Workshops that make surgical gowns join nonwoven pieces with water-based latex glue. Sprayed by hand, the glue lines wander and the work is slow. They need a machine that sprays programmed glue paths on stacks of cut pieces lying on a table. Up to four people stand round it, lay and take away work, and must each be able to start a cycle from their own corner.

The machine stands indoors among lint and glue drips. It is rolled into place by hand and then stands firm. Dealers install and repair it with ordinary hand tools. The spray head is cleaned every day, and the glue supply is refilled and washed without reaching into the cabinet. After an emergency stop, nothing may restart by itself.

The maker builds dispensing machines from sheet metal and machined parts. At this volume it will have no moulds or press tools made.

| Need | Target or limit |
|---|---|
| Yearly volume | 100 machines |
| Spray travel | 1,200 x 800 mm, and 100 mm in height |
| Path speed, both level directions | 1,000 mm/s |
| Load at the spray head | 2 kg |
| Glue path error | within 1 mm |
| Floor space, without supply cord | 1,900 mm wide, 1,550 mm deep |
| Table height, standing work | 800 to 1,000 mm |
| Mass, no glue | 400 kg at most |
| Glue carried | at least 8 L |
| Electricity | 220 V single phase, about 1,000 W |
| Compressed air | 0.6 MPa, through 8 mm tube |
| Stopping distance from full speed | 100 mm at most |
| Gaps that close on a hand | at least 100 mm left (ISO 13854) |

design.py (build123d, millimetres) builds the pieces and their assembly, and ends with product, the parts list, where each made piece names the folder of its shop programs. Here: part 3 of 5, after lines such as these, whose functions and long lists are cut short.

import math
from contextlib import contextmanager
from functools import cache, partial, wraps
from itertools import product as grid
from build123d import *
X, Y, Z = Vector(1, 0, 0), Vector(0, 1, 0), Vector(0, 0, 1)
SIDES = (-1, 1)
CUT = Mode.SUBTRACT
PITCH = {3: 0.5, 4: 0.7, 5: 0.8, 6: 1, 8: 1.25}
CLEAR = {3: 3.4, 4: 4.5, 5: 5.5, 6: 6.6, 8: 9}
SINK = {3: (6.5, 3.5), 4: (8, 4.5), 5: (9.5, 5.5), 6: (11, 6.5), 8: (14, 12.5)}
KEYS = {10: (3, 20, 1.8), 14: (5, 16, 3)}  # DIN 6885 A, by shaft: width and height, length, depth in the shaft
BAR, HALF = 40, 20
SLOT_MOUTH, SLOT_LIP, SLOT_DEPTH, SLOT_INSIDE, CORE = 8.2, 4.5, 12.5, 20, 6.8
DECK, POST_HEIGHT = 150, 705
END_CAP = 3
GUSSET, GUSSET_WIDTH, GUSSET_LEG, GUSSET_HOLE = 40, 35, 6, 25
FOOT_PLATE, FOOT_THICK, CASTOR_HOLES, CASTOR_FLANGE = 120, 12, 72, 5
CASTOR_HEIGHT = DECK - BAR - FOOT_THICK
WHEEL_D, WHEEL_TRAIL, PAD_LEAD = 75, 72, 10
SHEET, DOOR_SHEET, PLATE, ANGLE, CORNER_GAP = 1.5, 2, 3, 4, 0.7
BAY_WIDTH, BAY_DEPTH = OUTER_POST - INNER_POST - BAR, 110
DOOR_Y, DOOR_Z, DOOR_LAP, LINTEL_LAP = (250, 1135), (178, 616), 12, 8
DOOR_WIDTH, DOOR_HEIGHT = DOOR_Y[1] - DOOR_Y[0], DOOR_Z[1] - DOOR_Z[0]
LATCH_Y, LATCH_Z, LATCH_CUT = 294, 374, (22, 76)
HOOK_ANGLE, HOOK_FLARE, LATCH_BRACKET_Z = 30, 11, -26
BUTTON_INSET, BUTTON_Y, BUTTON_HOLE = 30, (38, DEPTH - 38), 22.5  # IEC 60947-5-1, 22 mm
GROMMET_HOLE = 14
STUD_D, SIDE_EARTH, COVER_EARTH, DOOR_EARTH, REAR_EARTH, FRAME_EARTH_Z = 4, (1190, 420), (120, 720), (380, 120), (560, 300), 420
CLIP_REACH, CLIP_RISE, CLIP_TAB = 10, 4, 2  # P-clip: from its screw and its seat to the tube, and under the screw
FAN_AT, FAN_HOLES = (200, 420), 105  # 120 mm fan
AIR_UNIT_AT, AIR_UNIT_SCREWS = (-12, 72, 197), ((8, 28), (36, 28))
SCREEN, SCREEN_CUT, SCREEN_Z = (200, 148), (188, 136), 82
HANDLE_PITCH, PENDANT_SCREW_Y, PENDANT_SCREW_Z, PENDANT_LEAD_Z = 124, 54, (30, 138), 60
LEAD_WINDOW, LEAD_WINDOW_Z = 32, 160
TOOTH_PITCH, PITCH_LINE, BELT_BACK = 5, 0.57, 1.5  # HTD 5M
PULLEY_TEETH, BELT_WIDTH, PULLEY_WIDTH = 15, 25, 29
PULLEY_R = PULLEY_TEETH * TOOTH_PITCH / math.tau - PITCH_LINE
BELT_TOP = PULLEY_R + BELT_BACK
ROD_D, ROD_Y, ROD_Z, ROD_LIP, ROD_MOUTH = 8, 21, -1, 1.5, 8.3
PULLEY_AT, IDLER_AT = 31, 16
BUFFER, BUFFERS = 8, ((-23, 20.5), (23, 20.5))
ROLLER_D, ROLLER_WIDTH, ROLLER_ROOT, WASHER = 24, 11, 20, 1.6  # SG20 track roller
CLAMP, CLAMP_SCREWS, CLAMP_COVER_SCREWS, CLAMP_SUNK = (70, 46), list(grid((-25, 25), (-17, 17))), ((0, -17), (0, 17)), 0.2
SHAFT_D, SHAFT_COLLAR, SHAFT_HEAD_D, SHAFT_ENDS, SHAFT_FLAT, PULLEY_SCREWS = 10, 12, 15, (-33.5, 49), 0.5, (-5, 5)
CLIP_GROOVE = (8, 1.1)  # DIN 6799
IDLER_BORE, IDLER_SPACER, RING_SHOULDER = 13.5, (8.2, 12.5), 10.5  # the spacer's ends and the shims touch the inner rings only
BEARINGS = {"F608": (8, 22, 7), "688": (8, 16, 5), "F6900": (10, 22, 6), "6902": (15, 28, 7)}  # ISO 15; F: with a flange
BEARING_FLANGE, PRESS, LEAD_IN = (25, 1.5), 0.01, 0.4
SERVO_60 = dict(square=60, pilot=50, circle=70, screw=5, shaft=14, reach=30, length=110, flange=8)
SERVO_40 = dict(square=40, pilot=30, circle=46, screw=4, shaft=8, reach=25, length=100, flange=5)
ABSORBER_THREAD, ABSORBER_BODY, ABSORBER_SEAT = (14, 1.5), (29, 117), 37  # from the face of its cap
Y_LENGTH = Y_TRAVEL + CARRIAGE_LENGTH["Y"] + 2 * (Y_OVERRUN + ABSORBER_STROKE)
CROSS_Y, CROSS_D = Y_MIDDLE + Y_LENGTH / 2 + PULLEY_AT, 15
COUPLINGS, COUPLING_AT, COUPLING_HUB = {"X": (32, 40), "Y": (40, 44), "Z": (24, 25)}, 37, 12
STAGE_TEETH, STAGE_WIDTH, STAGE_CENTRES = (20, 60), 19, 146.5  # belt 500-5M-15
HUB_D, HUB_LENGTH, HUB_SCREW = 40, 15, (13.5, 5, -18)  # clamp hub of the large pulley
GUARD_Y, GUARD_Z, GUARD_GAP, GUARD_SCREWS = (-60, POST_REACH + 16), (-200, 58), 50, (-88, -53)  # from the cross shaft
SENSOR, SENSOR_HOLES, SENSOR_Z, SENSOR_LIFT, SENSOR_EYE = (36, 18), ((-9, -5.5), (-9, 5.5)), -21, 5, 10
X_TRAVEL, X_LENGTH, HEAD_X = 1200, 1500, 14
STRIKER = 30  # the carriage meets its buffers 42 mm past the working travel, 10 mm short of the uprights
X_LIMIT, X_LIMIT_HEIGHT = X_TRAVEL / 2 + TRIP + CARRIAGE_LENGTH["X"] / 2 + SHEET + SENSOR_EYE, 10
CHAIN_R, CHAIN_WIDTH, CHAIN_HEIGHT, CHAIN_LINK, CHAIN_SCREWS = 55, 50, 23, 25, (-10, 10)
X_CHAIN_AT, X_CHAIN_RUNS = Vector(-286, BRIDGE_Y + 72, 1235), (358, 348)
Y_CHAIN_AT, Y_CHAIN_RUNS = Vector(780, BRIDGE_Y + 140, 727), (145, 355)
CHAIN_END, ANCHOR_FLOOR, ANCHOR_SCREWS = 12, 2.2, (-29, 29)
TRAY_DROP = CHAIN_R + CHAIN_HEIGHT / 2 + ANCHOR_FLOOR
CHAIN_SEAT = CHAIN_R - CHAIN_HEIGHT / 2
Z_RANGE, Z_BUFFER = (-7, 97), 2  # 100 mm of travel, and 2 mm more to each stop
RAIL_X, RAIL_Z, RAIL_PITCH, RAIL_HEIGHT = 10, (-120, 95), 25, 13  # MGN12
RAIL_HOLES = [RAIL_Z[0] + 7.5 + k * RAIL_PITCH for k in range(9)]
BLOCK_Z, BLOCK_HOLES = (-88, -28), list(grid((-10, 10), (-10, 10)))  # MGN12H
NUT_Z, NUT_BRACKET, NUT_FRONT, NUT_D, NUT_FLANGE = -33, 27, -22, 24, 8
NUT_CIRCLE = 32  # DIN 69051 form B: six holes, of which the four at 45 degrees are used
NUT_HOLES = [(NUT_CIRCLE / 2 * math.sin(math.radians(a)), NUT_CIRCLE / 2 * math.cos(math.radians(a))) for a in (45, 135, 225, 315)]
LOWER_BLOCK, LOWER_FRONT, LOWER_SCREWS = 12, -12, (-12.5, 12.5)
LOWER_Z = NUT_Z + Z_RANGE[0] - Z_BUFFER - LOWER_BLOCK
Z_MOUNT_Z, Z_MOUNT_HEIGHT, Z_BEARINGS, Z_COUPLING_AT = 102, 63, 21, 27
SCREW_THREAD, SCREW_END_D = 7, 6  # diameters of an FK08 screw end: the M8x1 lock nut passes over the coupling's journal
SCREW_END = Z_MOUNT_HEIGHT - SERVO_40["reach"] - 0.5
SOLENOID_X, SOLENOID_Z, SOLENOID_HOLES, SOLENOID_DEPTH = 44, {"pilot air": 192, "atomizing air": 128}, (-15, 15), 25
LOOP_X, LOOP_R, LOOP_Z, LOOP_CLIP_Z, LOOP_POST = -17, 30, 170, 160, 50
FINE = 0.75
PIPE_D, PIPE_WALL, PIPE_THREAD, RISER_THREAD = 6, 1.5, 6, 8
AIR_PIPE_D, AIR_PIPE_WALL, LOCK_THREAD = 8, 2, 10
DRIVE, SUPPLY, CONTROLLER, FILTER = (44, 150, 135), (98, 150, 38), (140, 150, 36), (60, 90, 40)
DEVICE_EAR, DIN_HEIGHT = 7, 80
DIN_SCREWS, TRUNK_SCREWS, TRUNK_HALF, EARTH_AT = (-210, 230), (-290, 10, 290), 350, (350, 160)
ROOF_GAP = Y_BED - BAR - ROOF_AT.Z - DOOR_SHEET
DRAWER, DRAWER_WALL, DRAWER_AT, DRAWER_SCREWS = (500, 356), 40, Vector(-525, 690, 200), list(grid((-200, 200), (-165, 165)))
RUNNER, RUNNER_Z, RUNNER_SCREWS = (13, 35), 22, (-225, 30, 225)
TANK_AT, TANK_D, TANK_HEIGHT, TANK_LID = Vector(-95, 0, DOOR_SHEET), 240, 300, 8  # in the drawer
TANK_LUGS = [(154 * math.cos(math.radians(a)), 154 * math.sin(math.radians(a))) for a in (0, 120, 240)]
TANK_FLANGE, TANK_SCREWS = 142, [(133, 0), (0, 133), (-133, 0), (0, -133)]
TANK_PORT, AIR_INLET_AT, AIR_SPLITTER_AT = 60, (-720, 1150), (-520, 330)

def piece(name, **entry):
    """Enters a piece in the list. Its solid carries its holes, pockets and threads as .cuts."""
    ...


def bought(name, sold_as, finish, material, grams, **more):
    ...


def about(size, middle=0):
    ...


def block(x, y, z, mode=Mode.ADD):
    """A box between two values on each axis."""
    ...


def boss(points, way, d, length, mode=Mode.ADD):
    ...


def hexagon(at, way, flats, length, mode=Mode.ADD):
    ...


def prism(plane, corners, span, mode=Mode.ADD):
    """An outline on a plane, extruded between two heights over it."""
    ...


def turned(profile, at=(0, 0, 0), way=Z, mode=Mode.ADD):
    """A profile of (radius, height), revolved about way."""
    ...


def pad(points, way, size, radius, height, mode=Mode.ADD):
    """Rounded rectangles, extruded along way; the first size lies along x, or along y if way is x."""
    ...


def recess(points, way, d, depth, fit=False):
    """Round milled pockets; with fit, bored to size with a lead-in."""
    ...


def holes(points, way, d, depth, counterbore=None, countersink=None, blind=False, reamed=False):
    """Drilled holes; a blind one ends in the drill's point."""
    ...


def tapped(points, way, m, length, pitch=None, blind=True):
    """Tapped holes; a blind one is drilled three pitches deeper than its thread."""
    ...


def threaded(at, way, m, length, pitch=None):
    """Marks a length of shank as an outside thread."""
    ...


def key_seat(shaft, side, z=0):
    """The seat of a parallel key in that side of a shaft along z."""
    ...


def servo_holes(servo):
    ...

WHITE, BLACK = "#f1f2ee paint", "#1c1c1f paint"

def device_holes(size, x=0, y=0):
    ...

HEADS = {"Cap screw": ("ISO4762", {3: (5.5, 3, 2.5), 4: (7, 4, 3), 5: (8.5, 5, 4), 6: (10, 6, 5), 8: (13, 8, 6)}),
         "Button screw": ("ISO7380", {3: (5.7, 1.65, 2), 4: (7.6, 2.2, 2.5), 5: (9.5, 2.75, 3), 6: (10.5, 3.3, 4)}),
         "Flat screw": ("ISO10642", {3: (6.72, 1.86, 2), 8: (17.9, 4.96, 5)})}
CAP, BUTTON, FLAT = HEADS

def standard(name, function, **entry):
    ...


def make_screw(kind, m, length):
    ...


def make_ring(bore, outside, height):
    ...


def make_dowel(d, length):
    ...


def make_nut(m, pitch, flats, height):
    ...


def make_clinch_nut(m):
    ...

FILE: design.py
def make_slot_nut(m):
    """From the face of the profile. It rolls in through the slot's mouth, and its sprung ball bears on the slot's floor and keeps it in place."""
    right = [(3.9, -3), (3.9, -SLOT_LIP), (6.8, -SLOT_LIP), (6.8, -7), (4.8, -10.5)]
    with BuildPart() as nut:
        prism(Plane.YZ, right + [(-y, z) for y, z in right[::-1]], (-8, 12))
        turned([(0, -SLOT_DEPTH), (0.8, -SLOT_DEPTH), (2, -10.5), (0, -10.5)], (8, 0, 0))
        tapped([(0, 0, -3)], -Z, m, 7.5, blind=False)
    return nut.part


def make_key(shaft):
    """It lies in the +x side of a shaft along z."""
    width, length, depth = KEYS[shaft]
    with BuildPart() as key:
        pad([(shaft / 2 - depth, 0, 0)], X, (width, length), width / 2 - 0.05, width)
    return key.part


def make_pillar(length):
    with BuildPart() as pillar:
        hexagon((0, 0, 0), Z, 8, length)
        boss([(0, 0, 0)], -Z, 4, 7)
        threaded((0, 0, 0), -Z, 4, 7)
        if length == LOOP_POST:
            tapped([(0, 0, length)], -Z, 4, 8)
    return pillar.part


@piece("Earth stud", bought="STUD M4x10")
def make_earth_stud():
    with BuildPart() as stud:
        boss([(0, 0, 0)], Z, STUD_D, 10)
        chamfer(stud.edges().sort_by(Axis.Z)[-1], 0.45)
    return stud.part


def make_o_ring(bore, cord):
    with BuildPart() as ring:
        Torus((bore + cord) / 2, cord / 2)
    return ring.part


def dowel(d, length):
    return standard(f"Dowel {d}x{length}", partial(make_dowel, d, length), bought=f"ISO2338 {d}x{length}")


def thin_nut(m, pitch, flats):
    return standard(f"Thin nut M{m}", partial(make_nut, m, pitch, flats, m / 2), bought=f"ISO4035 M{m}x{pitch}")


def hex_nut(m, flats, height):
    return standard(f"Nut M{m}", partial(make_nut, m, PITCH[m], flats, height), bought=f"ISO4032 M{m}")


def clinch_nut(m):
    return standard(f"Clinch nut M{m}", partial(make_clinch_nut, m), bought=f"CLINCH M{m}")


def o_ring(name, bore, cord):
    return standard(name, partial(make_o_ring, bore, cord), bought=f"ORING {bore}x{cord}", material="rubber FKM")


def make_set_screw(m, length):
    with BuildPart() as screw:
        turned([(0, -length), (m / 2 - 0.5, -length), (m / 2, 0.5 - length), (m / 2, 0), (0, 0)])
        hexagon((0, 0, 0), -Z, m / 2, 0.4 * m, CUT)
    return screw.part


@piece("Shaft clip", bought="DIN6799 8")
def make_shaft_clip():
    with BuildPart() as clip:
        boss([(0, 0, 0)], Z, 16, 1)
        boss([(0, 0, 0)], Z, CLIP_GROOVE[0], 1, CUT)
        block((0, 8), about(6.8), (0, 1), CUT)
    return clip.part


standard("Set screw", partial(make_set_screw, 4, 4), bought="ISO4026 M4x4")
standard("Shaft key", partial(make_key, SHAFT_D), bought="parallel key DIN 6885 A 3 x 3 x 20", material="steel", finish="steel")
standard("Motor key", partial(make_key, SERVO_60["shaft"]), bought="parallel key DIN 6885 A 5 x 5 x 16", material="steel", finish="steel")
standard("Striker", partial(make_pillar, STRIKER), bought="hexagon stop pin 8 x 30 with M4 stud", material="steel", finish="blackened steel")
standard("Clip post", partial(make_pillar, LOOP_POST), bought="hexagon spacer 8 x 50, M4 male and female", material="steel", finish="zinc steel")
standard("Z buffer", partial(make_ring, 17, NUT_D, Z_BUFFER), bought="rubber washer 17 x 24 x 2", material="rubber NBR", finish="black rubber")
standard("Slot nut M4", partial(make_slot_nut, 4), bought="roll-in earthing T-slot nut M4 with points that pierce the anodising, for slot 8",
         material="steel", finish="zinc steel")
standard("Roller jack", partial(make_set_screw, 4, 12), bought="ISO4026 M4x12")
standard("Fork lock screw", partial(make_set_screw, 5, 16), bought="ISO4026 M5x16")
standard("Gallery plug", partial(make_set_screw, 5, 5), bought="ISO4026 M5x5", material="stainless steel", finish="stainless steel")

standard("Roller washer", partial(make_ring, 6.4, 12, WASHER), bought="ISO7089 M6")
standard("Guard spacer", partial(make_ring, 5.3, 12, GUARD_GAP), bought="spacer 12 x 5.3 x 50", material="aluminium", finish="aluminium")
standard("Roof spacer", partial(make_ring, 5.3, 12, ROOF_GAP), bought="spacer 12 x 5.3 x 35", material="aluminium", finish="aluminium")
standard("Absorber nut", partial(make_nut, *ABSORBER_THREAD, 19, 6), bought="lock nut M14x1.5", material="steel", finish="blackened steel")
standard("Idler shim", partial(make_ring, 8.1, RING_SHOULDER, 0.5), bought="shim washer 8 x 10.5 x 0.5", material="steel", finish="steel")
standard("Bearing lock nut", partial(make_nut, 8, 1, 13, 5), bought="self-locking bearing nut M8x1", material="steel", finish="blackened steel")
standard("Button nut", partial(make_nut, 22, 1, 26, 4), bought="panel nut M22x1", material="brass", finish="chrome")
standard("Gauge nut", partial(make_nut, 50, 1.5, 58, 6), bought="panel nut M50x1.5", material="PA6", finish="black plastic")


# ---------------------------------------------------------------- bought: frame and doors

@bought("Gusset", "die-cast corner bracket 40 x 40 for slot 8", "aluminium", "aluminium", 50)
def make_gusset():
    with BuildPart() as gusset:
        prism(Plane.XZ, [(0, 0), (GUSSET, 0), (GUSSET, GUSSET_LEG), (GUSSET_LEG, GUSSET), (0, GUSSET)], about(GUSSET_WIDTH))
        block((GUSSET_LEG, GUSSET), about(GUSSET_WIDTH - 7), (GUSSET_LEG, GUSSET), CUT)
        holes([(GUSSET_HOLE, 0, 0)], Z, CLEAR[8], GUSSET_LEG)
        holes([(0, 0, GUSSET_HOLE)], X, CLEAR[8], GUSSET_LEG)
    return gusset.part


def make_slot_strip(length):
    """A channel whose two barbed legs spring behind the slot's lips."""
    right = [(4.05, 0), (4.05, -SLOT_LIP), (4.5, -SLOT_LIP), (3.8, -6.5), (3.3, -6.5), (3.3, -1)]
    with BuildPart() as strip:
        prism(Plane.YZ, right + [(-y, z) for y, z in right[::-1]], (0, length))
        block((0, length), about(11), (0, 0.6))
    return strip.part


@bought("End cap", "profile end cap 40 x 40", "black plastic", "PA6", 6)
def make_end_cap():
    with BuildPart() as cap:
        pad([(0, 0, 0)], Z, (BAR, BAR), 2, END_CAP)
        boss([(0, 0, 0)], -Z, CORE + 0.06, 12)
    return cap.part


CASTOR = "swivel castor 75 mm with levelling foot, 250 kg"


@bought("Castor fork", CASTOR, "#2f62b0 paint", "steel", 700)
def make_castor_fork():
    top = CASTOR_HEIGHT - CASTOR_FLANGE
    cheek = [(-24, top - 12), (-24, 58), (6, 58), (24, 36), (WHEEL_TRAIL - 16, 20), (WHEEL_TRAIL + 10, 21), (WHEEL_TRAIL + 20, 36),
             (WHEEL_TRAIL + 16, 56), (WHEEL_TRAIL - 10, top - 12)]
    with BuildPart() as fork:
        pad([(0, 0, top)], Z, (CASTOR_HOLES + 22,) * 2, 8, CASTOR_FLANGE)
        boss([(0, 0, top)], -Z, 68, 13)
        prism(Plane.XZ, cheek, about(42))
        block((6, WHEEL_TRAIL + WHEEL_D), about(34), (0, top - 15), CUT)
        boss([(WHEEL_TRAIL, -25, WHEEL_D / 2)], Y, 10, 50)
        holes(list(grid(*[about(CASTOR_HOLES)] * 2, [top])), Z, CLEAR[8], CASTOR_FLANGE)
    return fork.part


@bought("Castor wheel", CASTOR, "#4a1418 plastic", "PA6", 220)
def make_castor_wheel():
    with BuildPart() as wheel:
        boss([(WHEEL_TRAIL, -16.9, WHEEL_D / 2)], Y, WHEEL_D, 33.8)
        fillet(wheel.edges().filter_by(GeomType.CIRCLE), 6)
        boss([(WHEEL_TRAIL, -25, WHEEL_D / 2)], Y, 10, 50, CUT)
    return wheel.part


@bought("Foot stem", CASTOR, "zinc steel", "steel", 110)
def make_foot_stem():
    with BuildPart() as stem:
        boss([(-PAD_LEAD, 0, 30)], Z, 16, 28)
        hexagon((-PAD_LEAD, 0, 30), Z, 24, 9)
        hexagon((-PAD_LEAD, 0, 50), Z, 24, 8)
    return stem.part


@bought("Foot pad", CASTOR, "black plastic", "PA6", 140)
def make_foot_pad():
    with BuildPart() as foot:
        turned([(0, 0), (28, 0), (30, 3), (30, 12), (27, 22), (20, 29), (14, 30), (0, 30)], (-PAD_LEAD, 0, 0))
    return foot.part


@bought("Door latch", "flush lever latch 30 x 88 with key", "black plastic", "zinc", 90)
def make_door_latch():
    with BuildPart() as latch:
        pad([(DOOR_SHEET, 0, 0)], X, (30, 88), 4, 4)
        pad([(DOOR_SHEET + 4, 0, 12)], X, (18, 54), 3, 1.5)
        boss([(DOOR_SHEET + 4, 0, -29)], X, 16, 1.5)
        pad([(DOOR_SHEET, 0, 0)], -X, (LATCH_CUT[0] - 0.6, LATCH_CUT[1] - 0.6), 2, 16)
        tapped([(-14, 0, 0)], X, 5, 9)
        tapped([(-14, 0, LATCH_BRACKET_Z)], X, 4, 8)
    return latch.part


@bought("Latch bracket", "mounting bracket for a flush lever latch", "zinc steel", "steel", 14)
def make_latch_bracket():
    # Draws the latch's rim against the door
    with BuildPart() as bracket:
        block((-16, 0), about(30), about(16, LATCH_BRACKET_Z))
        block((-14, 0), about(26), about(16, LATCH_BRACKET_Z), CUT)
        holes([(-16, 0, LATCH_BRACKET_Z)], X, CLEAR[4], 2)
    return bracket.part


@bought("Latch tongue", "tongue for a flush lever latch", "zinc steel", "steel", 25)
def make_latch_tongue():
    # It grips under and behind the top edge of the opening
    edge = DOOR_HEIGHT - LATCH_Z - LINTEL_LAP - 0.5
    with BuildPart() as tongue:
        prism(Plane.XZ, [(-17, -12), (-14, -12), (-14, edge - 3), (0, edge - 3), (0, edge), (-SHEET, edge), (-SHEET, edge + 8),
                         (-4.5, edge + 8), (-4.5, edge), (-17, edge)], about(18))
        holes([(-17, 0, 0)], X, CLEAR[5], 3)
    return tongue.part


DRAWER_RUNNER = "ball-bearing drawer runner 35 x 13, 500 mm, 350 mm stroke, 45 kg a pair, with end stop and hold-in detent"


def runner_bar(play, mode):
    thick, height = RUNNER
    block(about(DRAWER[0]), (0, thick - 5.1 + play), about(height - 11 + 2 * play), mode)
    block(about(DRAWER[0]), (3 - play, 6 + play), about(height - 7 + 2 * play), mode)


@bought("Runner channel", DRAWER_RUNNER, "zinc steel", "steel", 380)
def make_runner_channel():
    with BuildPart() as channel:
        block(about(DRAWER[0]), (1, RUNNER[0]), about(RUNNER[1]))
        runner_bar(0.04, CUT)
        tapped([(x, RUNNER[0], 0) for x in RUNNER_SCREWS], -Y, 4, 5.1, blind=False)
    return channel.part


@bought("Runner bar", DRAWER_RUNNER, "zinc steel", "steel", 240)
def make_runner_bar():
    with BuildPart() as bar:
        runner_bar(0, Mode.ADD)
        tapped([(x, 0, 0) for x in RUNNER_SCREWS], Y, 4, RUNNER[0] - 5.1, blind=False)
    return bar.part


@bought("Tube clip", "nylon P-clip for 6 mm", "black plastic", "PA6", 1)
def make_tube_clip():
    with BuildPart() as clip:
        block(about(10), (-CLIP_REACH, 5), (0, CLIP_TAB))
        pad([(-5, -CLIP_REACH, CLIP_RISE)], X, (2 * CLIP_RISE,) * 2, 3.5, 10)
        boss([(-5, -CLIP_REACH, CLIP_RISE)], X, 6, 10, CUT)
        holes([(0, 0, 0)], Z, CLEAR[4], CLIP_TAB)
    return clip.part


def grommet_ring(hole, bore, lip):
    r = hole / 2
    turned([(bore / 2, -3), (r, -3), (r + 0.7, -SHEET), (r, -SHEET), (r, 0), (r + lip, 0), (r + lip, 1.5), (bore / 2, 1.5)])


@bought("Grommet", "rubber grommet for a 14 mm hole", "grey rubber", "rubber", 1)
def make_grommet():
    with BuildPart() as grommet:
        grommet_ring(GROMMET_HOLE, 9, 1)
    return grommet.part


@bought("Wide grommet", "rubber grommet for a 32 mm hole", "black rubber", "rubber", 3)
def make_wide_grommet():
    with BuildPart() as grommet:
        grommet_ring(LEAD_WINDOW, 24, 3)
    return grommet.part


@bought("Cord elbow", "right-angle strain relief grommet for a 6 mm cable", "black rubber", "rubber", 4)
def make_cord_elbow():
    with BuildPart() as elbow:
        grommet_ring(GROMMET_HOLE, 6, 1)
        pad([(0, 6, 0)], Z, (13, 24), 5, 9.5)
        boss([(0, 0, -3)], Z, 6, 8, CUT)
        boss([(0, -3.5, 5)], Y, 6.2, 22, CUT)
    return elbow.part


@bought("Air inlet", "bulkhead push-in union M16x1.5 for 8 mm tube", "chrome", "brass", 35)
def make_air_inlet():
    with BuildPart() as union:
        boss([(0, 0, -18)], Z, 16, 32)
        hexagon((0, 0, 0), Z, 19, 5)
        boss([(0, 0, -18)], Z, 8, 32, CUT)
        threaded((0, 0, 0), -Z, 16, 18, 1.5)
    return union.part


@piece("Cable gland", bought="GLAND M16", finish="light grey plastic")
def make_cable_gland():
    with BuildPart() as gland:
        turned([(0, -8), (8, -8), (8, 0), (7.6, 0), (7.6, 5.5), (10.6, 5.5), (10.6, 19), (7.6, 25), (0, 25)])
        hexagon((0, 0, 0), Z, 19, 3.5)
        boss([(0, 0, -8)], Z, 8.5, 33, CUT)
    return gland.part


# ---------------------------------------------------------------- bought: drives

def make_servo_case(servo):
    """Stator, end shields and encoder; the flange is z = 0, the shaft points down and the two plugs face +y."""
    square, length = servo["square"], servo["length"]
    with BuildPart() as case:
        pad([(0, 0, 0)], Z, (square, square), 4, length - 26)
        pad([(0, 0, length - 26)], Z, (square - 3, square - 3), 9, 26)
        c = servo_holes(servo)[-1][0] + 5
        pad(list(grid((-c, c), (-c, c), [servo["flange"]])), Z, (20, 20), 5, length, CUT)
        boss([(0, 0, 0)], -Z, servo["pilot"] - 0.04, 2.5)
        for z in servo_plugs(servo):
            block(about(18), (square / 2 - 3, square / 2 + 10), about(18, z))
        boss([(0, 0, -3)], Z, servo["shaft"] + 0.1, 23, CUT)
        boss([(0, 0, 19.9)], Z, square / 2 + 0.6, 40.2, CUT)
        holes([(x, y, 0) for x, y in servo_holes(servo)], Z, CLEAR[servo["screw"]], servo["flange"])
    return case.part


def servo_plugs(servo):
    return servo["length"] - 40, servo["length"] - 14


def make_servo_rotor(servo):
    with BuildPart() as rotor:
        boss([(0, 0, -servo["reach"])], Z, servo["shaft"], servo["reach"] + 20)
        boss([(0, 0, 20)], Z, servo["square"] / 2, 40)
        if servo["shaft"] in KEYS:
            key_seat(servo["shaft"], -X, STAGE_WIDTH / 2 - servo["reach"])
    return rotor.part


for label, servo, rating, grams in (("Servo", SERVO_60, "AC servo motor 220 V 400 W, 1.27 N m, 3000 rpm, high inertia, 17-bit encoder", (1050, 250)),
                                    ("Z servo", SERVO_40, "AC servo motor 220 V 100 W, 0.32 N m, 3000 rpm, 17-bit encoder, 24 V brake", (590, 90))):
    standard(f"{label} stator", partial(make_servo_case, servo), bought=rating, finish=BLACK, material="aluminium", grams=grams[0])
    standard(f"{label} rotor", partial(make_servo_rotor, servo), bought=rating, finish="steel", material="steel", grams=grams[1])


def pulley_radius(teeth):
    return teeth * TOOTH_PITCH / math.tau - PITCH_LINE


def toothed_wheel(teeth, bore, width):
    """An HTD 5M wheel between two flanges, which stand 0.75 over the belt's back."""
    r = pulley_radius(teeth)
    with BuildSketch() as outline:
        Circle(r)
        with PolarLocations(r - 0.55, teeth):
            Circle(1.6, mode=CUT)
    extrude(outline.sketch, width / 2 - 1, both=True)
    boss([(0, 0, -width / 2), (0, 0, width / 2 - 1)], Z, 2 * r + 4.5, 1)
    holes([(0, 0, -width / 2)], Z, bore, width)


def make_pulley(teeth, bore, width, key_side, set_screws):
    """A key carries its torque; the set screws only keep it from sliding."""
    r, (key, _, depth) = pulley_radius(teeth), KEYS[bore]
    with BuildPart() as pulley:
        toothed_wheel(teeth, bore + 0.02, width)
        pad([(0, 0, 0)], key_side, (key, width + 2), 0.2, bore / 2 - depth + key + 0.2, CUT)
        tapped([(r, 0, z) for z in set_screws], -X, 4, r - bore / 2 + 1, blind=False)
    return pulley.part


def clamp_slit(d, span, seat, m):
    """Slits a hub toward +x between two heights, with a screw across the slit whose head bears at seat."""
    x, y, z = seat
    block((0, d), about(1.2), span, CUT)
    holes([(x, d / 2, z)], -Y, CLEAR[m], d / 2, (SINK[m][0], d / 2 - y))
    tapped([(x, -0.6, z)], -Y, m, d / 2 - 3, blind=False)


@bought("Shaft pulley", f"timing pulley HTD 5M, {STAGE_TEETH[1]} teeth, slit clamp hub for 25 N m, bore {CROSS_D}", "aluminium", "aluminium", 330)
def make_shaft_pulley():
    face = -STAGE_WIDTH / 2
    with BuildPart() as pulley:
        boss([(0, 0, face)], -Z, HUB_D, HUB_LENGTH)
        holes([(0, 0, face)], -Z, CROSS_D, HUB_LENGTH)
        block((0, HUB_D), about(HUB_D), (face - 1.2, face), CUT)
        clamp_slit(HUB_D, (face - HUB_LENGTH, face), HUB_SCREW, 5)
        toothed_wheel(STAGE_TEETH[1], CROSS_D, STAGE_WIDTH)
    return pulley.part


@bought("Idler", f"toothed idler pulley HTD 5M, {PULLEY_TEETH} teeth, with seats for two 688 bearings", "aluminium", "aluminium", 14)
def make_idler():
    _, outside, width = BEARINGS["688"]
    with BuildPart() as idler:
        toothed_wheel(PULLEY_TEETH, IDLER_BORE, PULLEY_WIDTH)
        for s in SIDES:
            recess([(0, 0, s * PULLEY_WIDTH / 2)], Z * -s, outside - PRESS, width, fit=True)
    return idler.part


def make_belt(teeth, centres, width):
    with BuildPart() as belt:
        with BuildSketch():
            for grown, mode in ((BELT_BACK, Mode.ADD), (0, CUT)):
                a, b = (pulley_radius(n) + grown for n in teeth)
                sine = (a - b) / centres
                near, far = ([(x + r * sine, s * r * math.sqrt(1 - sine ** 2)) for s in SIDES] for x, r in ((0, a), (centres, b)))
                with BuildLine():
                    ThreePointArc(near[0], (-a, 0), near[1])
                    Line(near[1], far[1])
                    ThreePointArc(far[1], (centres + b, 0), far[0])
                    Line(far[0], near[0])
                make_face(mode=mode)
        extrude(amount=width / 2, both=True)
    return belt.part


for label, teeth, bore, width, fixing, grams in (("Drive pulley", PULLEY_TEETH, SHAFT_D, PULLEY_WIDTH, (Y, PULLEY_SCREWS), 22),
                                                 ("Motor pulley", STAGE_TEETH[0], SERVO_60["shaft"], STAGE_WIDTH, (X, [0]), 28)):
    standard(label, partial(make_pulley, teeth, bore, width, *fixing), bought=f"timing pulley HTD 5M, {teeth} teeth, bore {bore} with keyway",
             finish="aluminium", material="aluminium", grams=grams)
for label, teeth, centres, width, grams in (("X belt", (PULLEY_TEETH,) * 2, X_LENGTH + PULLEY_AT + IDLER_AT, BELT_WIDTH, 330),
                                            ("Y belt", (PULLEY_TEETH,) * 2, Y_LENGTH + PULLEY_AT + IDLER_AT, BELT_WIDTH, 220),
                                            ("Stage belt", STAGE_TEETH, STAGE_CENTRES, 15, 30)):
    slant = (pulley_radius(teeth[1]) - pulley_radius(teeth[0])) ** 2 / centres
    length = TOOTH_PITCH * round((2 * centres + slant) / TOOTH_PITCH + sum(teeth) / 2)
    standard(label, partial(make_belt, teeth, centres, width), bought=f"steel-corded timing belt HTD 5M, {width} x {length} mm",
             finish="black rubber", material="rubber", grams=grams)


@bought("Belt clamp", "toothed clamp plate for both ends of a belt HTD 5M-25", "aluminium", "aluminium", 40)
def make_belt_clamp():
    with BuildPart() as clamp:
        block(about(CLAMP[0]), about(CLAMP[1]), (BELT_TOP - 6, BELT_TOP))
        block(about(CLAMP[0]), about(BELT_WIDTH + 0.4), (PULLEY_R, BELT_TOP), CUT)
        boss([(TOOTH_PITCH * k, -BELT_WIDTH / 2, PULLEY_R - 0.55) for k in range(-6, 7)], Y, 3.2, BELT_WIDTH, CUT)
        tapped([(x, y, BELT_TOP) for x, y in CLAMP_SCREWS], -Z, 4, 6, blind=False)
        tapped([(x, y, BELT_TOP) for x, y in CLAMP_COVER_SCREWS], -Z, 3, 6, blind=False)
    return clamp.part


@bought("Track roller", "sealed grooved track roller SG20, 6 x 24 x 11", "steel", "steel", 26)
def make_track_roller():
    with BuildPart() as roller:
        Cylinder(ROLLER_D / 2, ROLLER_WIDTH)
        Torus((ROLLER_ROOT + ROD_D) / 2, ROD_D / 2 + 0.03, mode=CUT)
        Cylinder(3.02, ROLLER_WIDTH, mode=CUT)
    return roller.part


@bought("Buffer", "polyurethane buffer 8 x 8 with M4 stud", "#e23a22 plastic", "TPU", 2)
def make_buffer():
    with BuildPart() as buffer:
        turned([(0, -6), (2, -6), (2, 0), (4.5, 0), (4.5, BUFFER - 1), (3.5, BUFFER), (0, BUFFER)])
        threaded((0, 0, 0), -Z, 4, 6)
    return buffer.part


@bought("Shock absorber", "hydraulic shock absorber M14x1.5, 20 mm stroke, 20 J", "blackened steel", "steel", 95)
def make_shock_absorber():
    (m, pitch), (front, rear) = ABSORBER_THREAD, ABSORBER_BODY
    with BuildPart() as absorber:
        turned([(0, 0), (6, 0), (6, 8), (2, 8), (2, front), (m / 2, front), (m / 2, rear), (0, rear)])
        threaded((0, 0, front), Z, m, rear - front, pitch)
    return absorber.part


def coupling_screws(axis):
    """Seats of a coupling's two clamp screws, whose heads face +y."""
    d, length = COUPLINGS[axis]
    return [(d / 2 - 4, 4, z) for z in (5.5, length - 5.5)]


def make_bellows_coupling(axis, bores):
    """Two clamp hubs and a steel bellows, which gives 0.2 mm sideways."""
    (d, length), hub = COUPLINGS[axis], COUPLING_HUB
    folds = [(d / 2 - 5 + 3 * (k % 2), hub + (length - 2 * hub) * k / 8) for k in range(9)]
    with BuildPart() as coupling:
        for start, bore, seat in zip((0, length - hub), bores, coupling_screws(axis)):
            turned([(bore / 2, start), (d / 2, start), (d / 2, start + hub), (bore / 2, start + hub)])
            clamp_slit(d, (start, start + hub), seat, 4)
        turned(folds + [(r - 1, z) for r, z in folds[::-1]])
    return coupling.part


for label, bores, torque in (("X", (SHAFT_HEAD_D, SERVO_60["shaft"]), 4.5), ("Y", (SHAFT_HEAD_D, CROSS_D), 10)):
    standard(f"{label} coupling", partial(make_bellows_coupling, label, bores), finish="aluminium", material="aluminium",
             bought=f"bellows coupling with slit clamp hubs, {torque} N m, bores {bores[0]} and {bores[1]}")


@piece("Z coupling", bought=f"slit clamp coupling 24 x 25, bores {SCREW_END_D} and {SERVO_40['shaft']}", finish="aluminium", material="aluminium")
def make_z_coupling():
    d, length = COUPLINGS["Z"]
    with BuildPart() as coupling:
        boss([(0, 0, 0)], Z, d, length)
        holes([(0, 0, 0)], Z, SCREW_END_D, length)
        holes([(0, 0, length)], -Z, SERVO_40["shaft"], Z_COUPLING_AT + length - SCREW_END)
        for seat in coupling_screws("Z"):
            clamp_slit(d, (0, length), seat, 3)
    return coupling.part


BALL_SCREW, BALL_RAIL = "ball screw SFU1205 with machined ends, 194 mm", "linear ball guide MGN12H, 215 mm, two blocks"


@bought("Ball screw", BALL_SCREW, "steel", "steel", 135)
def make_ball_screw():
    thread, end = Z_MOUNT_Z + Z_BEARINGS - 1.5, Z_MOUNT_Z + SCREW_END
    neck, step = LOWER_Z + LOWER_BLOCK - 0.5, thread + SCREW_THREAD
    with BuildPart() as screw:
        turned([(0, LOWER_Z), (4, LOWER_Z), (4, neck), (6, neck), (6, Z_MOUNT_Z - 1), (5.2, Z_MOUNT_Z), (4, Z_MOUNT_Z),
                (4, step), (SCREW_END_D / 2, step), (SCREW_END_D / 2, end), (0, end)])
        threaded((0, 0, thread), Z, 8, SCREW_THREAD, 1)
    return screw.part


@bought("Ball nut", BALL_SCREW, "steel", "steel", 130)
def make_ball_nut():
    with BuildPart() as nut:
        boss([(0, 0, NUT_BRACKET)], Z, 40, NUT_FLANGE)
        block(about(30), about(40), (0, 50), Mode.INTERSECT)
        boss([(0, 0, 0)], Z, NUT_D - 0.04, NUT_BRACKET)
        holes([(0, 0, 0)], Z, 12.1, NUT_BRACKET + NUT_FLANGE)
        holes([(x, y, NUT_BRACKET) for x, y in (*NUT_HOLES, *grid([0], about(NUT_CIRCLE)))], Z, CLEAR[4], NUT_FLANGE)
    return nut.part


@bought("Z rail", BALL_RAIL, "steel", "steel", 137)
def make_z_rail():
    with BuildPart() as rail:
        block(about(12), (-8, 0), RAIL_Z)
        for s in SIDES:
            block((s * 4.8, s * 6), (-6.5, -4.5), RAIL_Z, CUT)
        holes([(0, -8, z) for z in RAIL_HOLES], Y, 3.5, 8, (6, 4.5))
    return rail.part


@bought("Z rail block", BALL_RAIL, "steel", "steel", 54)
def make_z_rail_block():
    length = about(45.4)
    with BuildPart() as runner:
        block(about(27), (-RAIL_HEIGHT, -3), length)
        block(about(12.06), (-8.3, 0), length, CUT)
        for s in SIDES:
            block((s * 4.9, s * 7), (-6.47, -4.53), length)
        tapped([(x, -RAIL_HEIGHT, z) for x, z in BLOCK_HOLES], Y, 3, 4.5)
    return runner.part


def make_proximity_switch(height):
    with BuildPart() as switch:
        pad([(0, 0, 0)], Z, SENSOR, 2, height)
        holes([(x, y, height) for x, y in SENSOR_HOLES], -Z, CLEAR[3], height, (6, 4))
    return switch.part


standard("Proximity switch", partial(make_proximity_switch, SENSOR[1]), bought="inductive proximity switch PL-05N, top sensing, 5 mm, 24 V",
         finish="#f0561e plastic", material="ABS", grams=30)
standard("Flat switch", partial(make_proximity_switch, X_LIMIT_HEIGHT), bought="flat inductive proximity switch, top sensing, 5 mm, 24 V",
         finish="black plastic", material="ABS", grams=20)


def make_chain(runs):
    half, (upper, lower) = CHAIN_HEIGHT / 2, runs
    joints = [Pos(x, side * CHAIN_R) for side, run in ((1, upper), (-1, lower)) for x in range(0, run - CHAIN_LINK, CHAIN_LINK)]
    joints += [Rot(0, 0, k * 180 / 7) * Pos(0, CHAIN_R) for k in range(1, 7)]
    with BuildPart() as chain:
        for depth, width, mode in ((half, CHAIN_WIDTH, Mode.ADD), (half - 3, CHAIN_WIDTH - 10, CUT)):
            with BuildSketch(Plane.XZ):
                Circle(CHAIN_R + depth)
                Circle(CHAIN_R - depth, mode=CUT)
                Rectangle(2 * CHAIN_R, 4 * CHAIN_R, align=(Align.MIN, Align.CENTER), mode=CUT)
                for side, run in ((1, upper), (-1, lower)):
                    with Locations((0, side * CHAIN_R)):
                        Rectangle(run, 2 * depth, align=(Align.MIN, Align.CENTER))
            extrude(amount=width / 2, both=True, mode=mode)
        with BuildSketch(Plane.XZ):  # gaps between the cross bars
            with Locations(*joints):
                Rectangle(11, CHAIN_HEIGHT + 4)
        extrude(amount=CHAIN_WIDTH / 2 - 5, both=True, mode=CUT)
        with BuildSketch(Plane.XZ):  # notches between the side plates
            with Locations(*[joint * Pos(0, s * half) for joint in joints for s in SIDES]):
                Rectangle(2, 12)
        extrude(amount=CHAIN_WIDTH / 2, both=True, mode=CUT)
        block((upper - 2 * CHAIN_END, upper), about(CHAIN_WIDTH), (CHAIN_SEAT, CHAIN_SEAT + 3))
        block((upper - 2 * CHAIN_END, upper), about(CHAIN_WIDTH - 10), (CHAIN_R, CHAIN_R + half), CUT)
        holes([(upper - CHAIN_END, y, CHAIN_SEAT) for y in CHAIN_SCREWS], Z, CLEAR[4], 3)
    return chain.part


def make_chain_anchor(runs):
    x = runs[1] - CHAIN_END
    with BuildPart() as anchor:
        block(about(2 * CHAIN_END, x), about(CHAIN_WIDTH + 16), (-TRAY_DROP, 16 - TRAY_DROP))
        block(about(2 * CHAIN_END, x), about(CHAIN_WIDTH + 0.4), (2 - TRAY_DROP, 0), CUT)
        tapped([(x, y, -TRAY_DROP) for y in ANCHOR_SCREWS], Z, 4, 11)
    return anchor.part


for label, runs, grams in (("X", X_CHAIN_RUNS, 520), ("Y", Y_CHAIN_RUNS, 400)):
    entry = dict(bought=f"cable chain 17 x 40, R{CHAIN_R}, {round(sum(runs) + math.pi * CHAIN_R, -1):.0f} mm, with end brackets",
                 finish="black plastic", material="PA6")
    standard(f"{label} chain", partial(make_chain, runs), grams=grams, **entry)
    standard(f"{label} chain anchor", partial(make_chain_anchor, runs), grams=12, **entry)


# ---------------------------------------------------------------- bought: air and glue

def fluted_knob(at, way, d, length):
    plane = Plane(at, z_dir=way)
    turned([(0, 0), (d / 2, 0), (d / 2, length - 2), (d / 2 - 2, length), (0, length)], at, way)
    boss([plane.from_local_coords(p.position + Z * 4) for p in PolarLocations(d / 2 + 0.6, 10, 18).local_locations], way, 3.4, length, CUT)


@bought("Panel regulator", "panel pressure regulator AR2000, 0.05 to 0.85 MPa", "black plastic", "zinc", 200)
def make_panel_regulator():
    with BuildPart() as regulator:
        pad([(0, 0, -SHEET)], -Z, (40, 40), 5, 40)
        boss([(0, 0, -SHEET)], Z, 30, 17)
        fluted_knob((0, 0, 15), Z, 28, 40)
        threaded((0, 0, -SHEET), Z, 30, 17, 1.5)
    return regulator.part


@bought("Regulator nut", "regulator panel nut M30x1.5", "black plastic", "PA6", 9)
def make_regulator_nut():
    with BuildPart() as nut:
        fluted_knob((0, 0, 0), Z, 47, 12)
        tapped([(0, 0, 0)], Z, 30, 12, 1.5, blind=False)
    return nut.part


GAUGE = "panel pressure gauge 60 mm, 0 to 1 MPa"


@bought("Gauge case", GAUGE, "chrome", "steel", 110)
def make_gauge_case():
    with BuildPart() as case:
        turned([(0, -40), (6, -40), (6, -26), (25, -26), (25, 0), (31, 0), (30, 5), (26, 6), (24.5, 5), (24.5, 2.5), (26, 2.5), (26, 1), (0, 1)])
        threaded((0, 0, 0), -Z, 50, 26, 1.5)
    return case.part


@bought("Gauge dial", GAUGE, "#bcd0f2 paint", "aluminium", 4)
def make_gauge_dial():
    with BuildPart() as dial:
        boss([(0, 0, 1)], Z, 52, 1.5)
        holes([(0, 0, 1)], Z, 2, 1.5)
    return dial.part


@bought("Gauge hand", GAUGE, "#1c2a55 paint", "aluminium", 1)
def make_gauge_hand():
    """The hand, with the ring of ticks that it is read by."""
    with BuildPart() as hand:
        with BuildSketch(Plane.XY.offset(2.5)):
            Circle(24)
            Circle(23, mode=CUT)
            with PolarLocations(21.5, 11, -45, 297):
                Rectangle(4, 1)
            Rectangle(22, 1.6, align=(Align.MIN, Align.CENTER), rotation=225)
            Circle(3)
        extrude(amount=0.6)
        boss([(0, 0, 1)], Z, 2, 1.5)
    return hand.part


AIR_UNIT = "filter regulator and mist separator with slide valve and gauge, G1/4"  # no oiler: its air also reaches the gowns
SEPARATOR_X = 48


@bought("Air unit body", AIR_UNIT, "#c9c6a2 paint", "zinc", 380)
def make_air_unit_body():
    wall = BAY_DEPTH - AIR_UNIT_AT[1]
    with BuildPart() as body:
        pad([(0, 0, -18), (SEPARATOR_X, 0, -18)], Z, (42, 42), 7, 36)
        boss([(-86, 0, 0)], X, 14, 170)
        block((0, 44), (18, wall), (12, 18))
        block((0, 44), (wall - 6, wall), (12, 36))
        turned([(0, 20), (6, 20), (6, 36), (21, 36), (21, 58), (19, 58), (19, 55), (0, 55)], way=-Y)
        tapped([(x, wall, z) for x, z in AIR_UNIT_SCREWS], -Y, 5, 6, blind=False)
    return body.part


@bought("Air unit knob", AIR_UNIT, "black plastic", "PA6", 40)
def make_air_unit_knob():
    with BuildPart() as knob:
        turned([(0, 18), (21, 18), (21, 36), (15, 42), (0, 42)])
        fluted_knob((0, 0, 42), Z, 32, 40)
    return knob.part


@bought("Air unit dial", AIR_UNIT, "#bcd0f2 paint", "aluminium", 3)
def make_air_unit_dial():
    with BuildPart() as dial:
        boss([(0, -55, 0)], -Y, 38, 1.5)
        block((-2, 15), (-57.5, -56.5), about(1.5))
    return dial.part


@bought("Air unit bowl", AIR_UNIT, "clear", "PC", 20)
def make_air_unit_bowl():
    with BuildPart() as bowl:
        turned([(15, -18), (17, -18), (17, -58), (13, -68), (6, -72), (0, -72), (0, -70), (5, -70), (11.5, -66), (15, -57)])
    return bowl.part


@bought("Air unit drain", AIR_UNIT, "black plastic", "PA6", 4)
def make_air_unit_drain():
    with BuildPart() as drain:
        turned([(0, -72), (4, -72), (4, -80), (8, -80), (8, -88), (3, -92), (0, -92)])
    return drain.part


@bought("Air unit slide", AIR_UNIT, "#18a5d6 paint", "aluminium", 25)
def make_air_unit_slide():
    with BuildPart() as sleeve:
        turned([(7, 28), (13, 28), (13, 34), (11.5, 36), (11.5, 54), (13, 56), (13, 62), (7, 62)], way=-X)
    return sleeve.part


HEAD_REGULATOR, HEAD_INLET = "miniature air regulator with gauge", 52


@bought("Head regulator", HEAD_REGULATOR, "black plastic", "aluminium", 45)
def make_head_regulator():
    with BuildPart() as body:
        pad([(0, 0, 8)], Z, (24, 24), 4, 34)
        boss([(0, 0, -AIR_PIPE_D)], Z, 14, HEAD_INLET + AIR_PIPE_D)
        turned([(0, 10), (5, 10), (5, 22), (16, 22), (16, 32), (0, 32)], (0, 0, 31), X)
        tapped([(0, 0, -AIR_PIPE_D)], Z, AIR_PIPE_D, LOCK_THREAD, 1)
        boss([(0, 0, 0)], Z, 3, HEAD_INLET, CUT)
    return body.part


@bought("Head regulator knob", HEAD_REGULATOR, "#3f66dd plastic", "PA6", 14)
def make_head_regulator_knob():
    with BuildPart() as knob:
        boss([(0, -12, 25)], -Y, 38, 10)
        fluted_knob((0, -22, 25), -Y, 28, 26)
    return knob.part


@bought("Head gauge", HEAD_REGULATOR, "chrome", "steel", 16)
def make_head_gauge():
    with BuildPart() as gauge:
        turned([(0, 32), (16, 32), (16, 44), (14, 44), (14, 42), (0, 42)], (0, 0, 31), X)
    return gauge.part


@bought("Glue fitting", "compression fitting M10x1 for 6 mm tube", "stainless steel", "stainless steel", 16)
def make_glue_fitting():
    with BuildPart() as fitting:
        hexagon((0, 0, 0), Z, 13, 5)
        boss([(0, 0, -8)], Z, 10, 21)
        boss([(0, 0, -8)], Z, 4, 21, CUT)
        threaded((0, 0, 0), -Z, 10, 8, 1)
    return fitting.part


@bought("Cleaning plug", "sealing plug M10x1", "stainless steel", "stainless steel", 24)
def make_cleaning_plug():
    with BuildPart() as plug:
        hexagon((0, 0, 0), Z, 17, 12)
        boss([(0, 0, -8)], Z, 10, 35)
        threaded((0, 0, 0), -Z, 10, 8, 1)
    return plug.part


@bought("Pilot fitting", "push-in fitting M6x0.75 female for 6 mm tube", "brass", "brass", 14)
def make_pilot_fitting():
    with BuildPart() as fitting:
        hexagon((0, 0, -PIPE_THREAD), Z, 10, 9)
        boss([(0, 0, 0)], Z, 10, 14)
        tapped([(0, 0, -PIPE_THREAD)], Z, PIPE_D, PIPE_THREAD + 1.5, FINE)
        boss([(0, 0, 0)], Z, 4, 14, CUT)
    return fitting.part


# Direct-acting, so that it also switches atomizing air set as low as 0.05 MPa
SOLENOID = "direct-acting solenoid valve, 3/2 way, 18 mm wide, 0 to 0.7 MPa, 4 mm2, 24 V 4 W"


@bought("Solenoid valve", SOLENOID, "aluminium", "aluminium", 80)
def make_solenoid_valve():
    with BuildPart() as valve:
        block(about(18), (0, SOLENOID_DEPTH), about(60))
        holes([(0, 0, z) for z in SOLENOID_HOLES], Y, CLEAR[3], SOLENOID_DEPTH)
    return valve.part


@bought("Solenoid coil", SOLENOID, "black plastic", "PA6", 50)
def make_solenoid_coil():
    with BuildPart() as coil:
        block(about(20), (1, 25), (30, 66))
        block(about(18), (25, 46), (38, 64))
        boss([(0, 13, 66)], Z, 12, 5)
    return coil.part


@bought("Air splitter", "air distributor block, one inlet and three outlets", "aluminium", "aluminium", 110)
def make_air_splitter():
    with BuildPart() as splitter:
        block(about(76), about(24), (0, 22))
        boss([(x, 0, 22) for x in (-28, 0, 28)], Z, 12, 14)
        holes([(x, 0, 0) for x in about(30)], Z, CLEAR[4], 22)
    return splitter.part


TANK = "stainless pressure tank 10 L, 0.4 MPa, with dip tube, strainer and relief valve"
TANK_TOP = TANK_HEIGHT + TANK_LID
TANK_OUTLET = Vector(TANK_PORT + 26, 0, TANK_TOP + 46)


@bought("Tank vessel", TANK, "stainless steel", "stainless steel", 6500)
def make_tank_vessel():
    r = TANK_D / 2
    with BuildPart() as vessel:
        turned([(r - 3, 0), (r, 0), (r, TANK_HEIGHT - 10), (TANK_FLANGE, TANK_HEIGHT - 10), (TANK_FLANGE, TANK_HEIGHT),
                (r + 5.2, TANK_HEIGHT), (r + 5.2, TANK_HEIGHT - 3), (r, TANK_HEIGHT - 3), (r, TANK_HEIGHT), (r - 3, TANK_HEIGHT),
                (r - 3, 50), (r - 40, 24), (0, 14), (0, 11), (r - 39, 21), (r - 3, 46)])
        boss([(x, y, 0) for x, y in TANK_LUGS], Z, 72, 4)
        tapped([(x, y, TANK_HEIGHT) for x, y in TANK_SCREWS], -Z, 8, 10, blind=False)
        holes([(x, y, 0) for x, y in TANK_LUGS], Z, CLEAR[6], 4)
    return vessel.part


@bought("Tank lid", TANK, "stainless steel", "stainless steel", 3900)
def make_tank_lid():
    with BuildPart() as lid:
        boss([(0, 0, TANK_TOP)], -Z, 2 * TANK_FLANGE, TANK_LID)
        holes([(x, y, TANK_TOP) for x, y in TANK_SCREWS], -Z, CLEAR[8], TANK_LID)
        turned([(0, 32), (6, 32), (6, TANK_TOP + 10), (15, TANK_TOP + 10), (15, TANK_TOP + 58), (0, TANK_TOP + 58)],
               (TANK_PORT, 0, 0))  # dip tube and strainer
        boss([TANK_OUTLET], -X, 12, TANK_OUTLET.X - TANK_PORT)
        hexagon((-TANK_PORT, 0, TANK_TOP), Z, 19, 36)  # air cock
        turned([(0, 0), (9, 0), (9, 30), (4, 34), (4, 46), (0, 46)], (0, TANK_PORT, TANK_TOP))  # relief valve
        boss([(s * TANK_PORT, 0, 0) for s in SIDES], Z, 7, TANK_OUTLET.Z + 5, CUT)
        boss([TANK_OUTLET], -X, 6, TANK_OUTLET.X - TANK_PORT, CUT)
    return lid.part


@bought("Tank screw", "wing screw M8x18", "stainless steel", "stainless steel", 30)
def make_tank_screw():
    with BuildPart() as screw:
        turned([(0, -18), (4, -18), (4, 0), (8, 0), (6.5, 10), (0, 10)])
        pad([(-2, 0, 13)], X, (40, 16), 7, 4)
        threaded((0, 0, 0), -Z, 8, 18)
    return screw.part


# ---------------------------------------------------------------- bought: controls

START, STOP = "start push button 22 mm, 24 V, two make contacts", "emergency stop button 22 mm, latching, two break contacts"


@bought("Start button", START, "#3a3d42 paint", "steel", 35)
def make_start_button():
    with BuildPart() as button:
        turned([(0, -36), (11, -36), (11, 0), (16, 0), (16, 9), (14, 11), (0, 11)])
        threaded((0, 0, 0), -Z, 22, 14, 1)
    return button.part


@bought("Start button cap", START, "chrome", "steel", 5)
def make_start_button_cap():
    with BuildPart() as cap:
        turned([(0, 11), (13, 11), (12, 15), (8, 16), (0, 16)])
    return cap.part


@bought("Stop button", STOP, "#d42a1c plastic", "PA6", 40)
def make_stop_button():
    with BuildPart() as button:
        turned([(0, -44), (11, -44), (11, 0), (14, 0), (14, 8), (9, 10), (9, 20), (15, 20), (15, 29), (10, 33), (0, 34)])
        threaded((0, 0, 0), -Z, 22, 14, 1)
    return button.part


@bought("Stop guard", "guard for a 22 mm emergency stop button", "#f4e400 plastic", "ABS", 35)
def make_stop_guard():
    with BuildPart() as guard:
        pad([(0, 0, 0)], Z, (72, 72), 8, 46)
        pad([(0, 0, 2)], Z, (66, 66), 5, 46, CUT)
        block((-24, 24), (-36, -30), (12, 46), CUT)
        holes([(0, 0, 0)], Z, BUTTON_HOLE, 2)
    return guard.part


SWITCH = "rotary main switch, two poles, 250 V 20 A"

@bought("Switch knob", SWITCH, "#dc1f2a plastic", "PA6", 40)
def make_switch_knob():
    with BuildPart() as knob:
        pad([(0, 0, 0)], Z, (68, 68), 6, 8)
        pad([(0, 0, 7)], Z, (60, 60), 4, 1, CUT)
        boss([(0, 0, 7)], Z, 36, 12)
        prism(Plane.XY.rotated((0, 0, 35)), [(-6, 19), (-4, -30), (4, -30), (6, 19)], (10, 36))
        boss([(0, 0, 0)], -Z, 22, 12)
        threaded((0, 0, 0), -Z, 22, 12, 1)
    return knob.part


@bought("Switch face", SWITCH, "#8c93a8 paint", "aluminium", 6)
def make_switch_face():
    with BuildPart() as face:
        pad([(0, 0, 7)], Z, (60, 60), 4, 1)
        boss([(0, 0, 7)], Z, 36, 1, CUT)
    return face.part


@bought("Main switch", "contact block of a rotary main switch, 250 V 20 A", "black plastic", "PA6", 140)
def make_main_switch():
    with BuildPart() as switch:
        pad([(0, 0, -SHEET)], -Z, (48, 48), 6, 56)
        tapped([(0, 0, -SHEET)], -Z, 22, 13, 1)
    return switch.part


TOUCH_SCREEN, SCREEN_DEPTH, SCREEN_CLIP = "touch screen 7 inch, 24 V 7 W", 30, 84


@bought("Touch screen", TOUCH_SCREEN, "#424a55 plastic", "ABS", 560)
def make_touch_screen():
    with BuildPart() as screen:
        pad([(0, 0, 0)], -Y, SCREEN, 4, 6)
        pad([(0, -4, 0)], -Y, (128, 96), 1, 2, CUT)
        pad([(0, 0, 0)], Y, (SCREEN_CUT[0] - 1, SCREEN_CUT[1] - 1), 2, SCREEN_DEPTH)
        tapped([(s * SCREEN_CLIP, SCREEN_DEPTH, 0) for s in SIDES], -Y, 4, 11)
    return screen.part


@bought("Screen glass", TOUCH_SCREEN, "#27447c plastic", "glass", 40)
def make_screen_glass():
    with BuildPart() as glass:
        pad([(0, -4, 0)], -Y, (128, 96), 1, 1)
    return glass.part


@bought("Screen clip", "panel clip for a touch screen", "zinc steel", "steel", 12)
def make_screen_clip():
    with BuildPart() as clip:
        block((-6, 15), (SCREEN_DEPTH, SCREEN_DEPTH + 3), about(16))
        block((12, 15), (SHEET, SCREEN_DEPTH), about(16))
        holes([(0, SCREEN_DEPTH, 0)], Y, CLEAR[4], 3)
    return clip.part


@bought("Pendant handle", "bridge handle, 124 mm centres, M6", "black plastic", "PA6", 60)
def make_pendant_handle():
    half = HANDLE_PITCH / 2
    right = [(half - 18, 36), (half - 10, 28), (half - 10, 0), (half + 12, 0), (half + 10, 22), (half - 6, 46)]
    with BuildPart() as handle:
        prism(Plane.XZ, right + [(-x, z) for x, z in right[::-1]], about(24))
        fillet(handle.edges().filter_by(Axis.Y).filter_by(lambda edge: edge.center().Z > 1), 6)
        tapped([(s * half, 0, 0) for s in SIDES], Z, 6, 16.5)
    return handle.part


@bought("Pedal", "foot switch, 24 V", "#a9abae plastic", "ABS", 260)
def make_pedal():
    with BuildPart() as pedal:
        prism(Plane.YZ, [(0, 7), (100, 7), (100, 34), (62, 34), (0, 22)], about(78))
        fillet(pedal.edges().filter_by(Axis.Z), 6)
        pad([(0, 51, 0)], Z, (72, 94), 5, 7)
    return pedal.part


PLUG_GRIP = 36


@bought("Spare plug", "round cable plug GX16", "black plastic", "PA6", 18)
def make_spare_plug():
    with BuildPart() as plug:
        turned([(1.5, 0), (4, 0), (8, 10), (8, 24), (6.5, 24), (6.5, 28), (9.5, 28), (9.5, 42), (7, 42), (7, PLUG_GRIP), (1.5, PLUG_GRIP)])
    return plug.part


def make_device(size, fins):
    """A unit for the electrical plate, with an ear at each end and a raised panel on its face."""
    width, height, depth = size
    with BuildPart() as device:
        block(about(width), about(height), (0, depth - 6))
        block(about(width - 16), about(height - 20), (0, depth))
        block(about(14), about(height + 4 * DEVICE_EAR), (0, 3))
        for k in range(fins):
            block((-width / 2, 6 - width / 2), about(height), about(5, 12 + 10 * k), CUT)
        holes([(x, y, 0) for x, y in device_holes(size)], Z, CLEAR[4], 3)
    return device.part


for label, size, fins, rating, finish, grams in (
        ("Servo drive 400 W", DRIVE, 6, "servo drive 220 V 400 W, 2.8 A, 8.4 A peak, with quick stop and STO", "dark grey plastic", 1000),
        ("Servo drive 100 W", DRIVE, 6, "servo drive 220 V 100 W, 1.1 A, 3.3 A peak, with quick stop, STO and brake output", "dark grey plastic", 900),
        ("Power supply", SUPPLY, 0, "enclosed power supply 220 V to 24 V 150 W, fused", "aluminium", 500),
        ("Motion controller", CONTROLLER, 0, "three-axis dispensing controller 24 V 8 W", BLACK, 650),
        ("Mains filter", FILTER, 0, "mains filter 250 V 10 A", "steel", 300)):
    standard(label, partial(make_device, size, fins), bought=rating, finish=finish, material="aluminium", grams=grams)


@bought("DIN rail", "top-hat rail EN 60715, 35 x 7.5, 470 mm", "zinc steel", "steel", 150)
def make_din_rail():
    right = [(13.5, 0), (13.5, 6.5), (17.5, 6.5), (17.5, 7.5), (12.5, 7.5), (12.5, 1)]
    with BuildPart() as rail:
        prism(Plane.YZ, right + [(-y, z) for y, z in right[::-1]], (DIN_SCREWS[0] - 15, DIN_SCREWS[1] + 15))
        holes([(x, 0, 0) for x in DIN_SCREWS], Z, CLEAR[4], 1)
    return rail.part


def make_rail_unit(width, depth, poles):
    """A unit whose sprung foot clips on the top-hat rail."""
    with BuildPart() as unit:
        block(about(width), about(DIN_HEIGHT), (4, depth - 16))
        block(about(width), about(45), (4, depth))
        block(about(width), about(33.6), (4, 7.5), CUT)
        block(about(width), about(35), (6.5, 7.5), CUT)
        boss([(width * ((k + 0.5) / poles - 0.5), y, depth - 16) for k in range(poles) for y in (-31, 31)], -Z, 5, 4, CUT)
    return unit.part


for label, size, rating, grams in (("Terminal block", (180, 56, 28), "rail terminals, 18 ways 4 mm2 and 10 ways 2.5 mm2, with spring clip", 290),
                                   ("Safety relay", (36, 110, 4), "two-channel safety relay 24 V, monitored reset, 0.2 s delay, with spring clip", 220),
                                   ("Contactor", (45, 86, 4), "contactor 250 V 18 A, coil 24 V, mirror contact, with spring clip", 380),
                                   ("Breaker", (36, 74, 2), "residual-current circuit breaker, two poles, C10, 30 mA, with spring clip", 220)):
    standard(label, partial(make_rail_unit, *size), bought=rating, finish="light grey plastic", material="PA6 V0", grams=grams)


@bought("Trunking", "slotted wiring duct 50 x 50, 700 mm", "grey plastic", "PVC", 280)
def make_trunking():
    with BuildPart() as duct:
        block(about(2 * TRUNK_HALF), about(50), (0, 50))
        block(about(2 * TRUNK_HALF), about(46), (2, 50), CUT)
        with Locations((0, 0, 32)), GridLocations(20, 0, 35, 1):
            Box(10, 60, 48, mode=CUT)
        holes([(x, 0, 0) for x in TRUNK_SCREWS], Z, CLEAR[4], 2)
    return duct.part


@bought("Earth lug", "ring terminal M4 for the earth wire", "brass", "copper", 2)
def make_earth_lug():
    with BuildPart() as lug:
        boss([(0, 0, 0)], Z, 9, 1)
        block(about(4), (0, 16), (0, 1))
        block(about(4), (8, 16), (0, 4))
        holes([(0, 0, 0)], Z, 4.3, 1)
    return lug.part


@bought("Fan", "fan 120 x 25, 24 V 3 W", "black plastic", "PBT-GF30", 160)
def make_fan():
    with BuildPart() as fan:
        pad([(0, 0, 0)], Z, (120, 120), 6, 25)
        boss([(0, 0, 0)], Z, 114, 25, CUT)
        boss([(0, 0, 3)], Z, 42, 20)
        with Locations((0, 0, 13)), PolarLocations(38, 7):
            Box(40, 24, 1.5, rotation=(35, 0, 0))
        tapped(list(grid(*[about(FAN_HOLES)] * 2, [0])), Z, 4, 14)
    return fan.part


# ---------------------------------------------------------------- places and order of assembly

PLACES, BODIES, JOINS, ORDER, SLOTTED = {}, {"frame": []}, [], [], []
SCOPE = [dict(body="frame", frame=Location(), steps=ORDER)]


def on(at, z=Z, x=None):
    """The place whose origin is at, with its z axis (and x axis) along these ways."""
    return Plane(at, x_dir=x, z_dir=z).location


def point(at):
    return (SCOPE[-1]["frame"] * Pos(Vector(at))).position


def heading(way):
    return Vector(*(round(v, 6) for v in point(way) - point((0, 0, 0))))


@contextmanager
def within(frame=Location(), body=None):
    """What is put inside is placed in this frame and moves with this body."""
    SCOPE.append({**SCOPE[-1], "frame": SCOPE[-1]["frame"] * frame, "body": body or SCOPE[-1]["body"]})
    yield
    SCOPE.pop()


def new_step(way=Z, travel=60, path=None, **words):
    if path:
        words["path"] = [heading(move) for move in path]
    step = {"put": [], **(words or {"from": heading(way).normalized(), "travel": travel})}
    SCOPE[-1]["steps"].append(step)
    return step


@contextmanager
def group(name, way=Z, travel=60, **words):
    """What is put inside is built on the bench, and then comes in as one."""
    steps = []
    SCOPE.append({**SCOPE[-1], "steps": steps})
    yield
    SCOPE.pop()
    SCOPE[-1]["steps"].append({"group": name, "steps": steps})
    new_step(way, travel, **words)["put"].append("@" + name)


def put(name, *places, body=None, step=None, **words):
    """Puts copies of a piece in one step; gives the copy's name, or a list if they are several."""
    step, names = step or new_step(**words), []
    for place in places or [Location()]:
        PLACES.setdefault(name, []).append(SCOPE[-1]["frame"] * place)
        names.append(f"{name}-{len(PLACES[name])}")
    step["put"] += names
    BODIES.setdefault(body or SCOPE[-1]["body"], []).extend(names)
    return names if len(names) > 1 else names[0]


def put_unit(names, place, way=Z, travel=80):
    """The parts of one bought unit."""
    step = new_step(way, travel)
    for name in names:
        put(name, place, step=step)
    return step


def join(a, b, how):
    JOINS.append([a, b, how])


def screws(kind, m, length, points, way, body=None, clear=4):
    """Screws whose heads bear at these points, driven in from way."""
    name = standard(f"{kind} M{m}x{length}", partial(make_screw, kind, m, length), bought=f"{HEADS[kind][0]} M{m}x{length}",
                    finish="blackened steel" if kind == CAP else "zinc steel")
    return put(name, *[on(p, way) for p in points], way=way, travel=length + clear, body=body)


def put_profile(name, at, along, length, way, travel=60):
    """A slotted profile; its nuts are set in their places on the bench, and stay there by their sprung balls."""
    with group(f"{name} {len(PLACES.get(name, [])) + 1} with nuts", way, travel):
        copy = put(name, Pos(at))
        SLOTTED.append(dict(at=point(at), along=heading(along), length=length, body=SCOPE[-1]["body"], steps=SCOPE[-1]["steps"],
                            middle=point(at) + Z * (POST_HEIGHT / 2 if name == "Post" else 0)))
    return copy


def slot_screws(kind, m, length, points, way, grip, clear=4):
    """Screws through grip into nuts behind these points of a profile's face."""
    nut = standard(f"Slot nut M{m}", partial(make_slot_nut, m), bought=f"roll-in T-slot nut M{m} with ball detent, for slot 8",
                   material="steel", finish="zinc steel")
    for p in points:
        def distance(bar):
            offset = point(p) - heading(way) * HALF - bar["middle"]
            along = offset.dot(bar["along"])
            return (offset - bar["along"] * along).length + max(abs(along) - bar["length"] / 2, 0)
        bar = min(SLOTTED, key=distance)
        if len(bar["steps"]) == 1:
            bar["steps"].append({"put": [], "from": bar["along"], "travel": bar["length"] + 30})
        put(nut, SCOPE[-1]["frame"].inverse() * on(point(p), heading(way), bar["along"]), body=bar["body"], step=bar["steps"][1])
    screws(kind, m, length, [Vector(p) + way * grip for p in points], way, clear=clear)


def put_gusset(corner, a, b, tapped_leg=False):
    """A gusset whose legs run from the corner along a and b."""
    corner = Vector(corner)
    put("Gusset", on(corner, b, a), way=a + b, travel=30)
    slot_screws(CAP, 8, 16, [corner + a * GUSSET_HOLE], b, GUSSET_LEG, GUSSET)
    if tapped_leg:
        screws(CAP, 8, 20, [corner + b * GUSSET_HOLE + a * GUSSET_LEG], a)
    else:
        slot_screws(CAP, 8, 16, [corner + b * GUSSET_HOLE], a, GUSSET_LEG, GUSSET)


def put_strip(bar, start, along, face, length):
    name = standard(f"Slot strip {length:.0f}", partial(make_slot_strip, length), bought=f"slot cover strip for slot 8, {length:.0f} mm",
                    material="PVC", finish="black plastic", flexible=True)
    join(put(name, on(start, face, along), way=face, travel=20), bar, "snap")


def put_grommet(sheet, at, face, name="Grommet"):
    join(put(name, on(at, face, Z.cross(face)), way=face, travel=15), sheet, "snap")
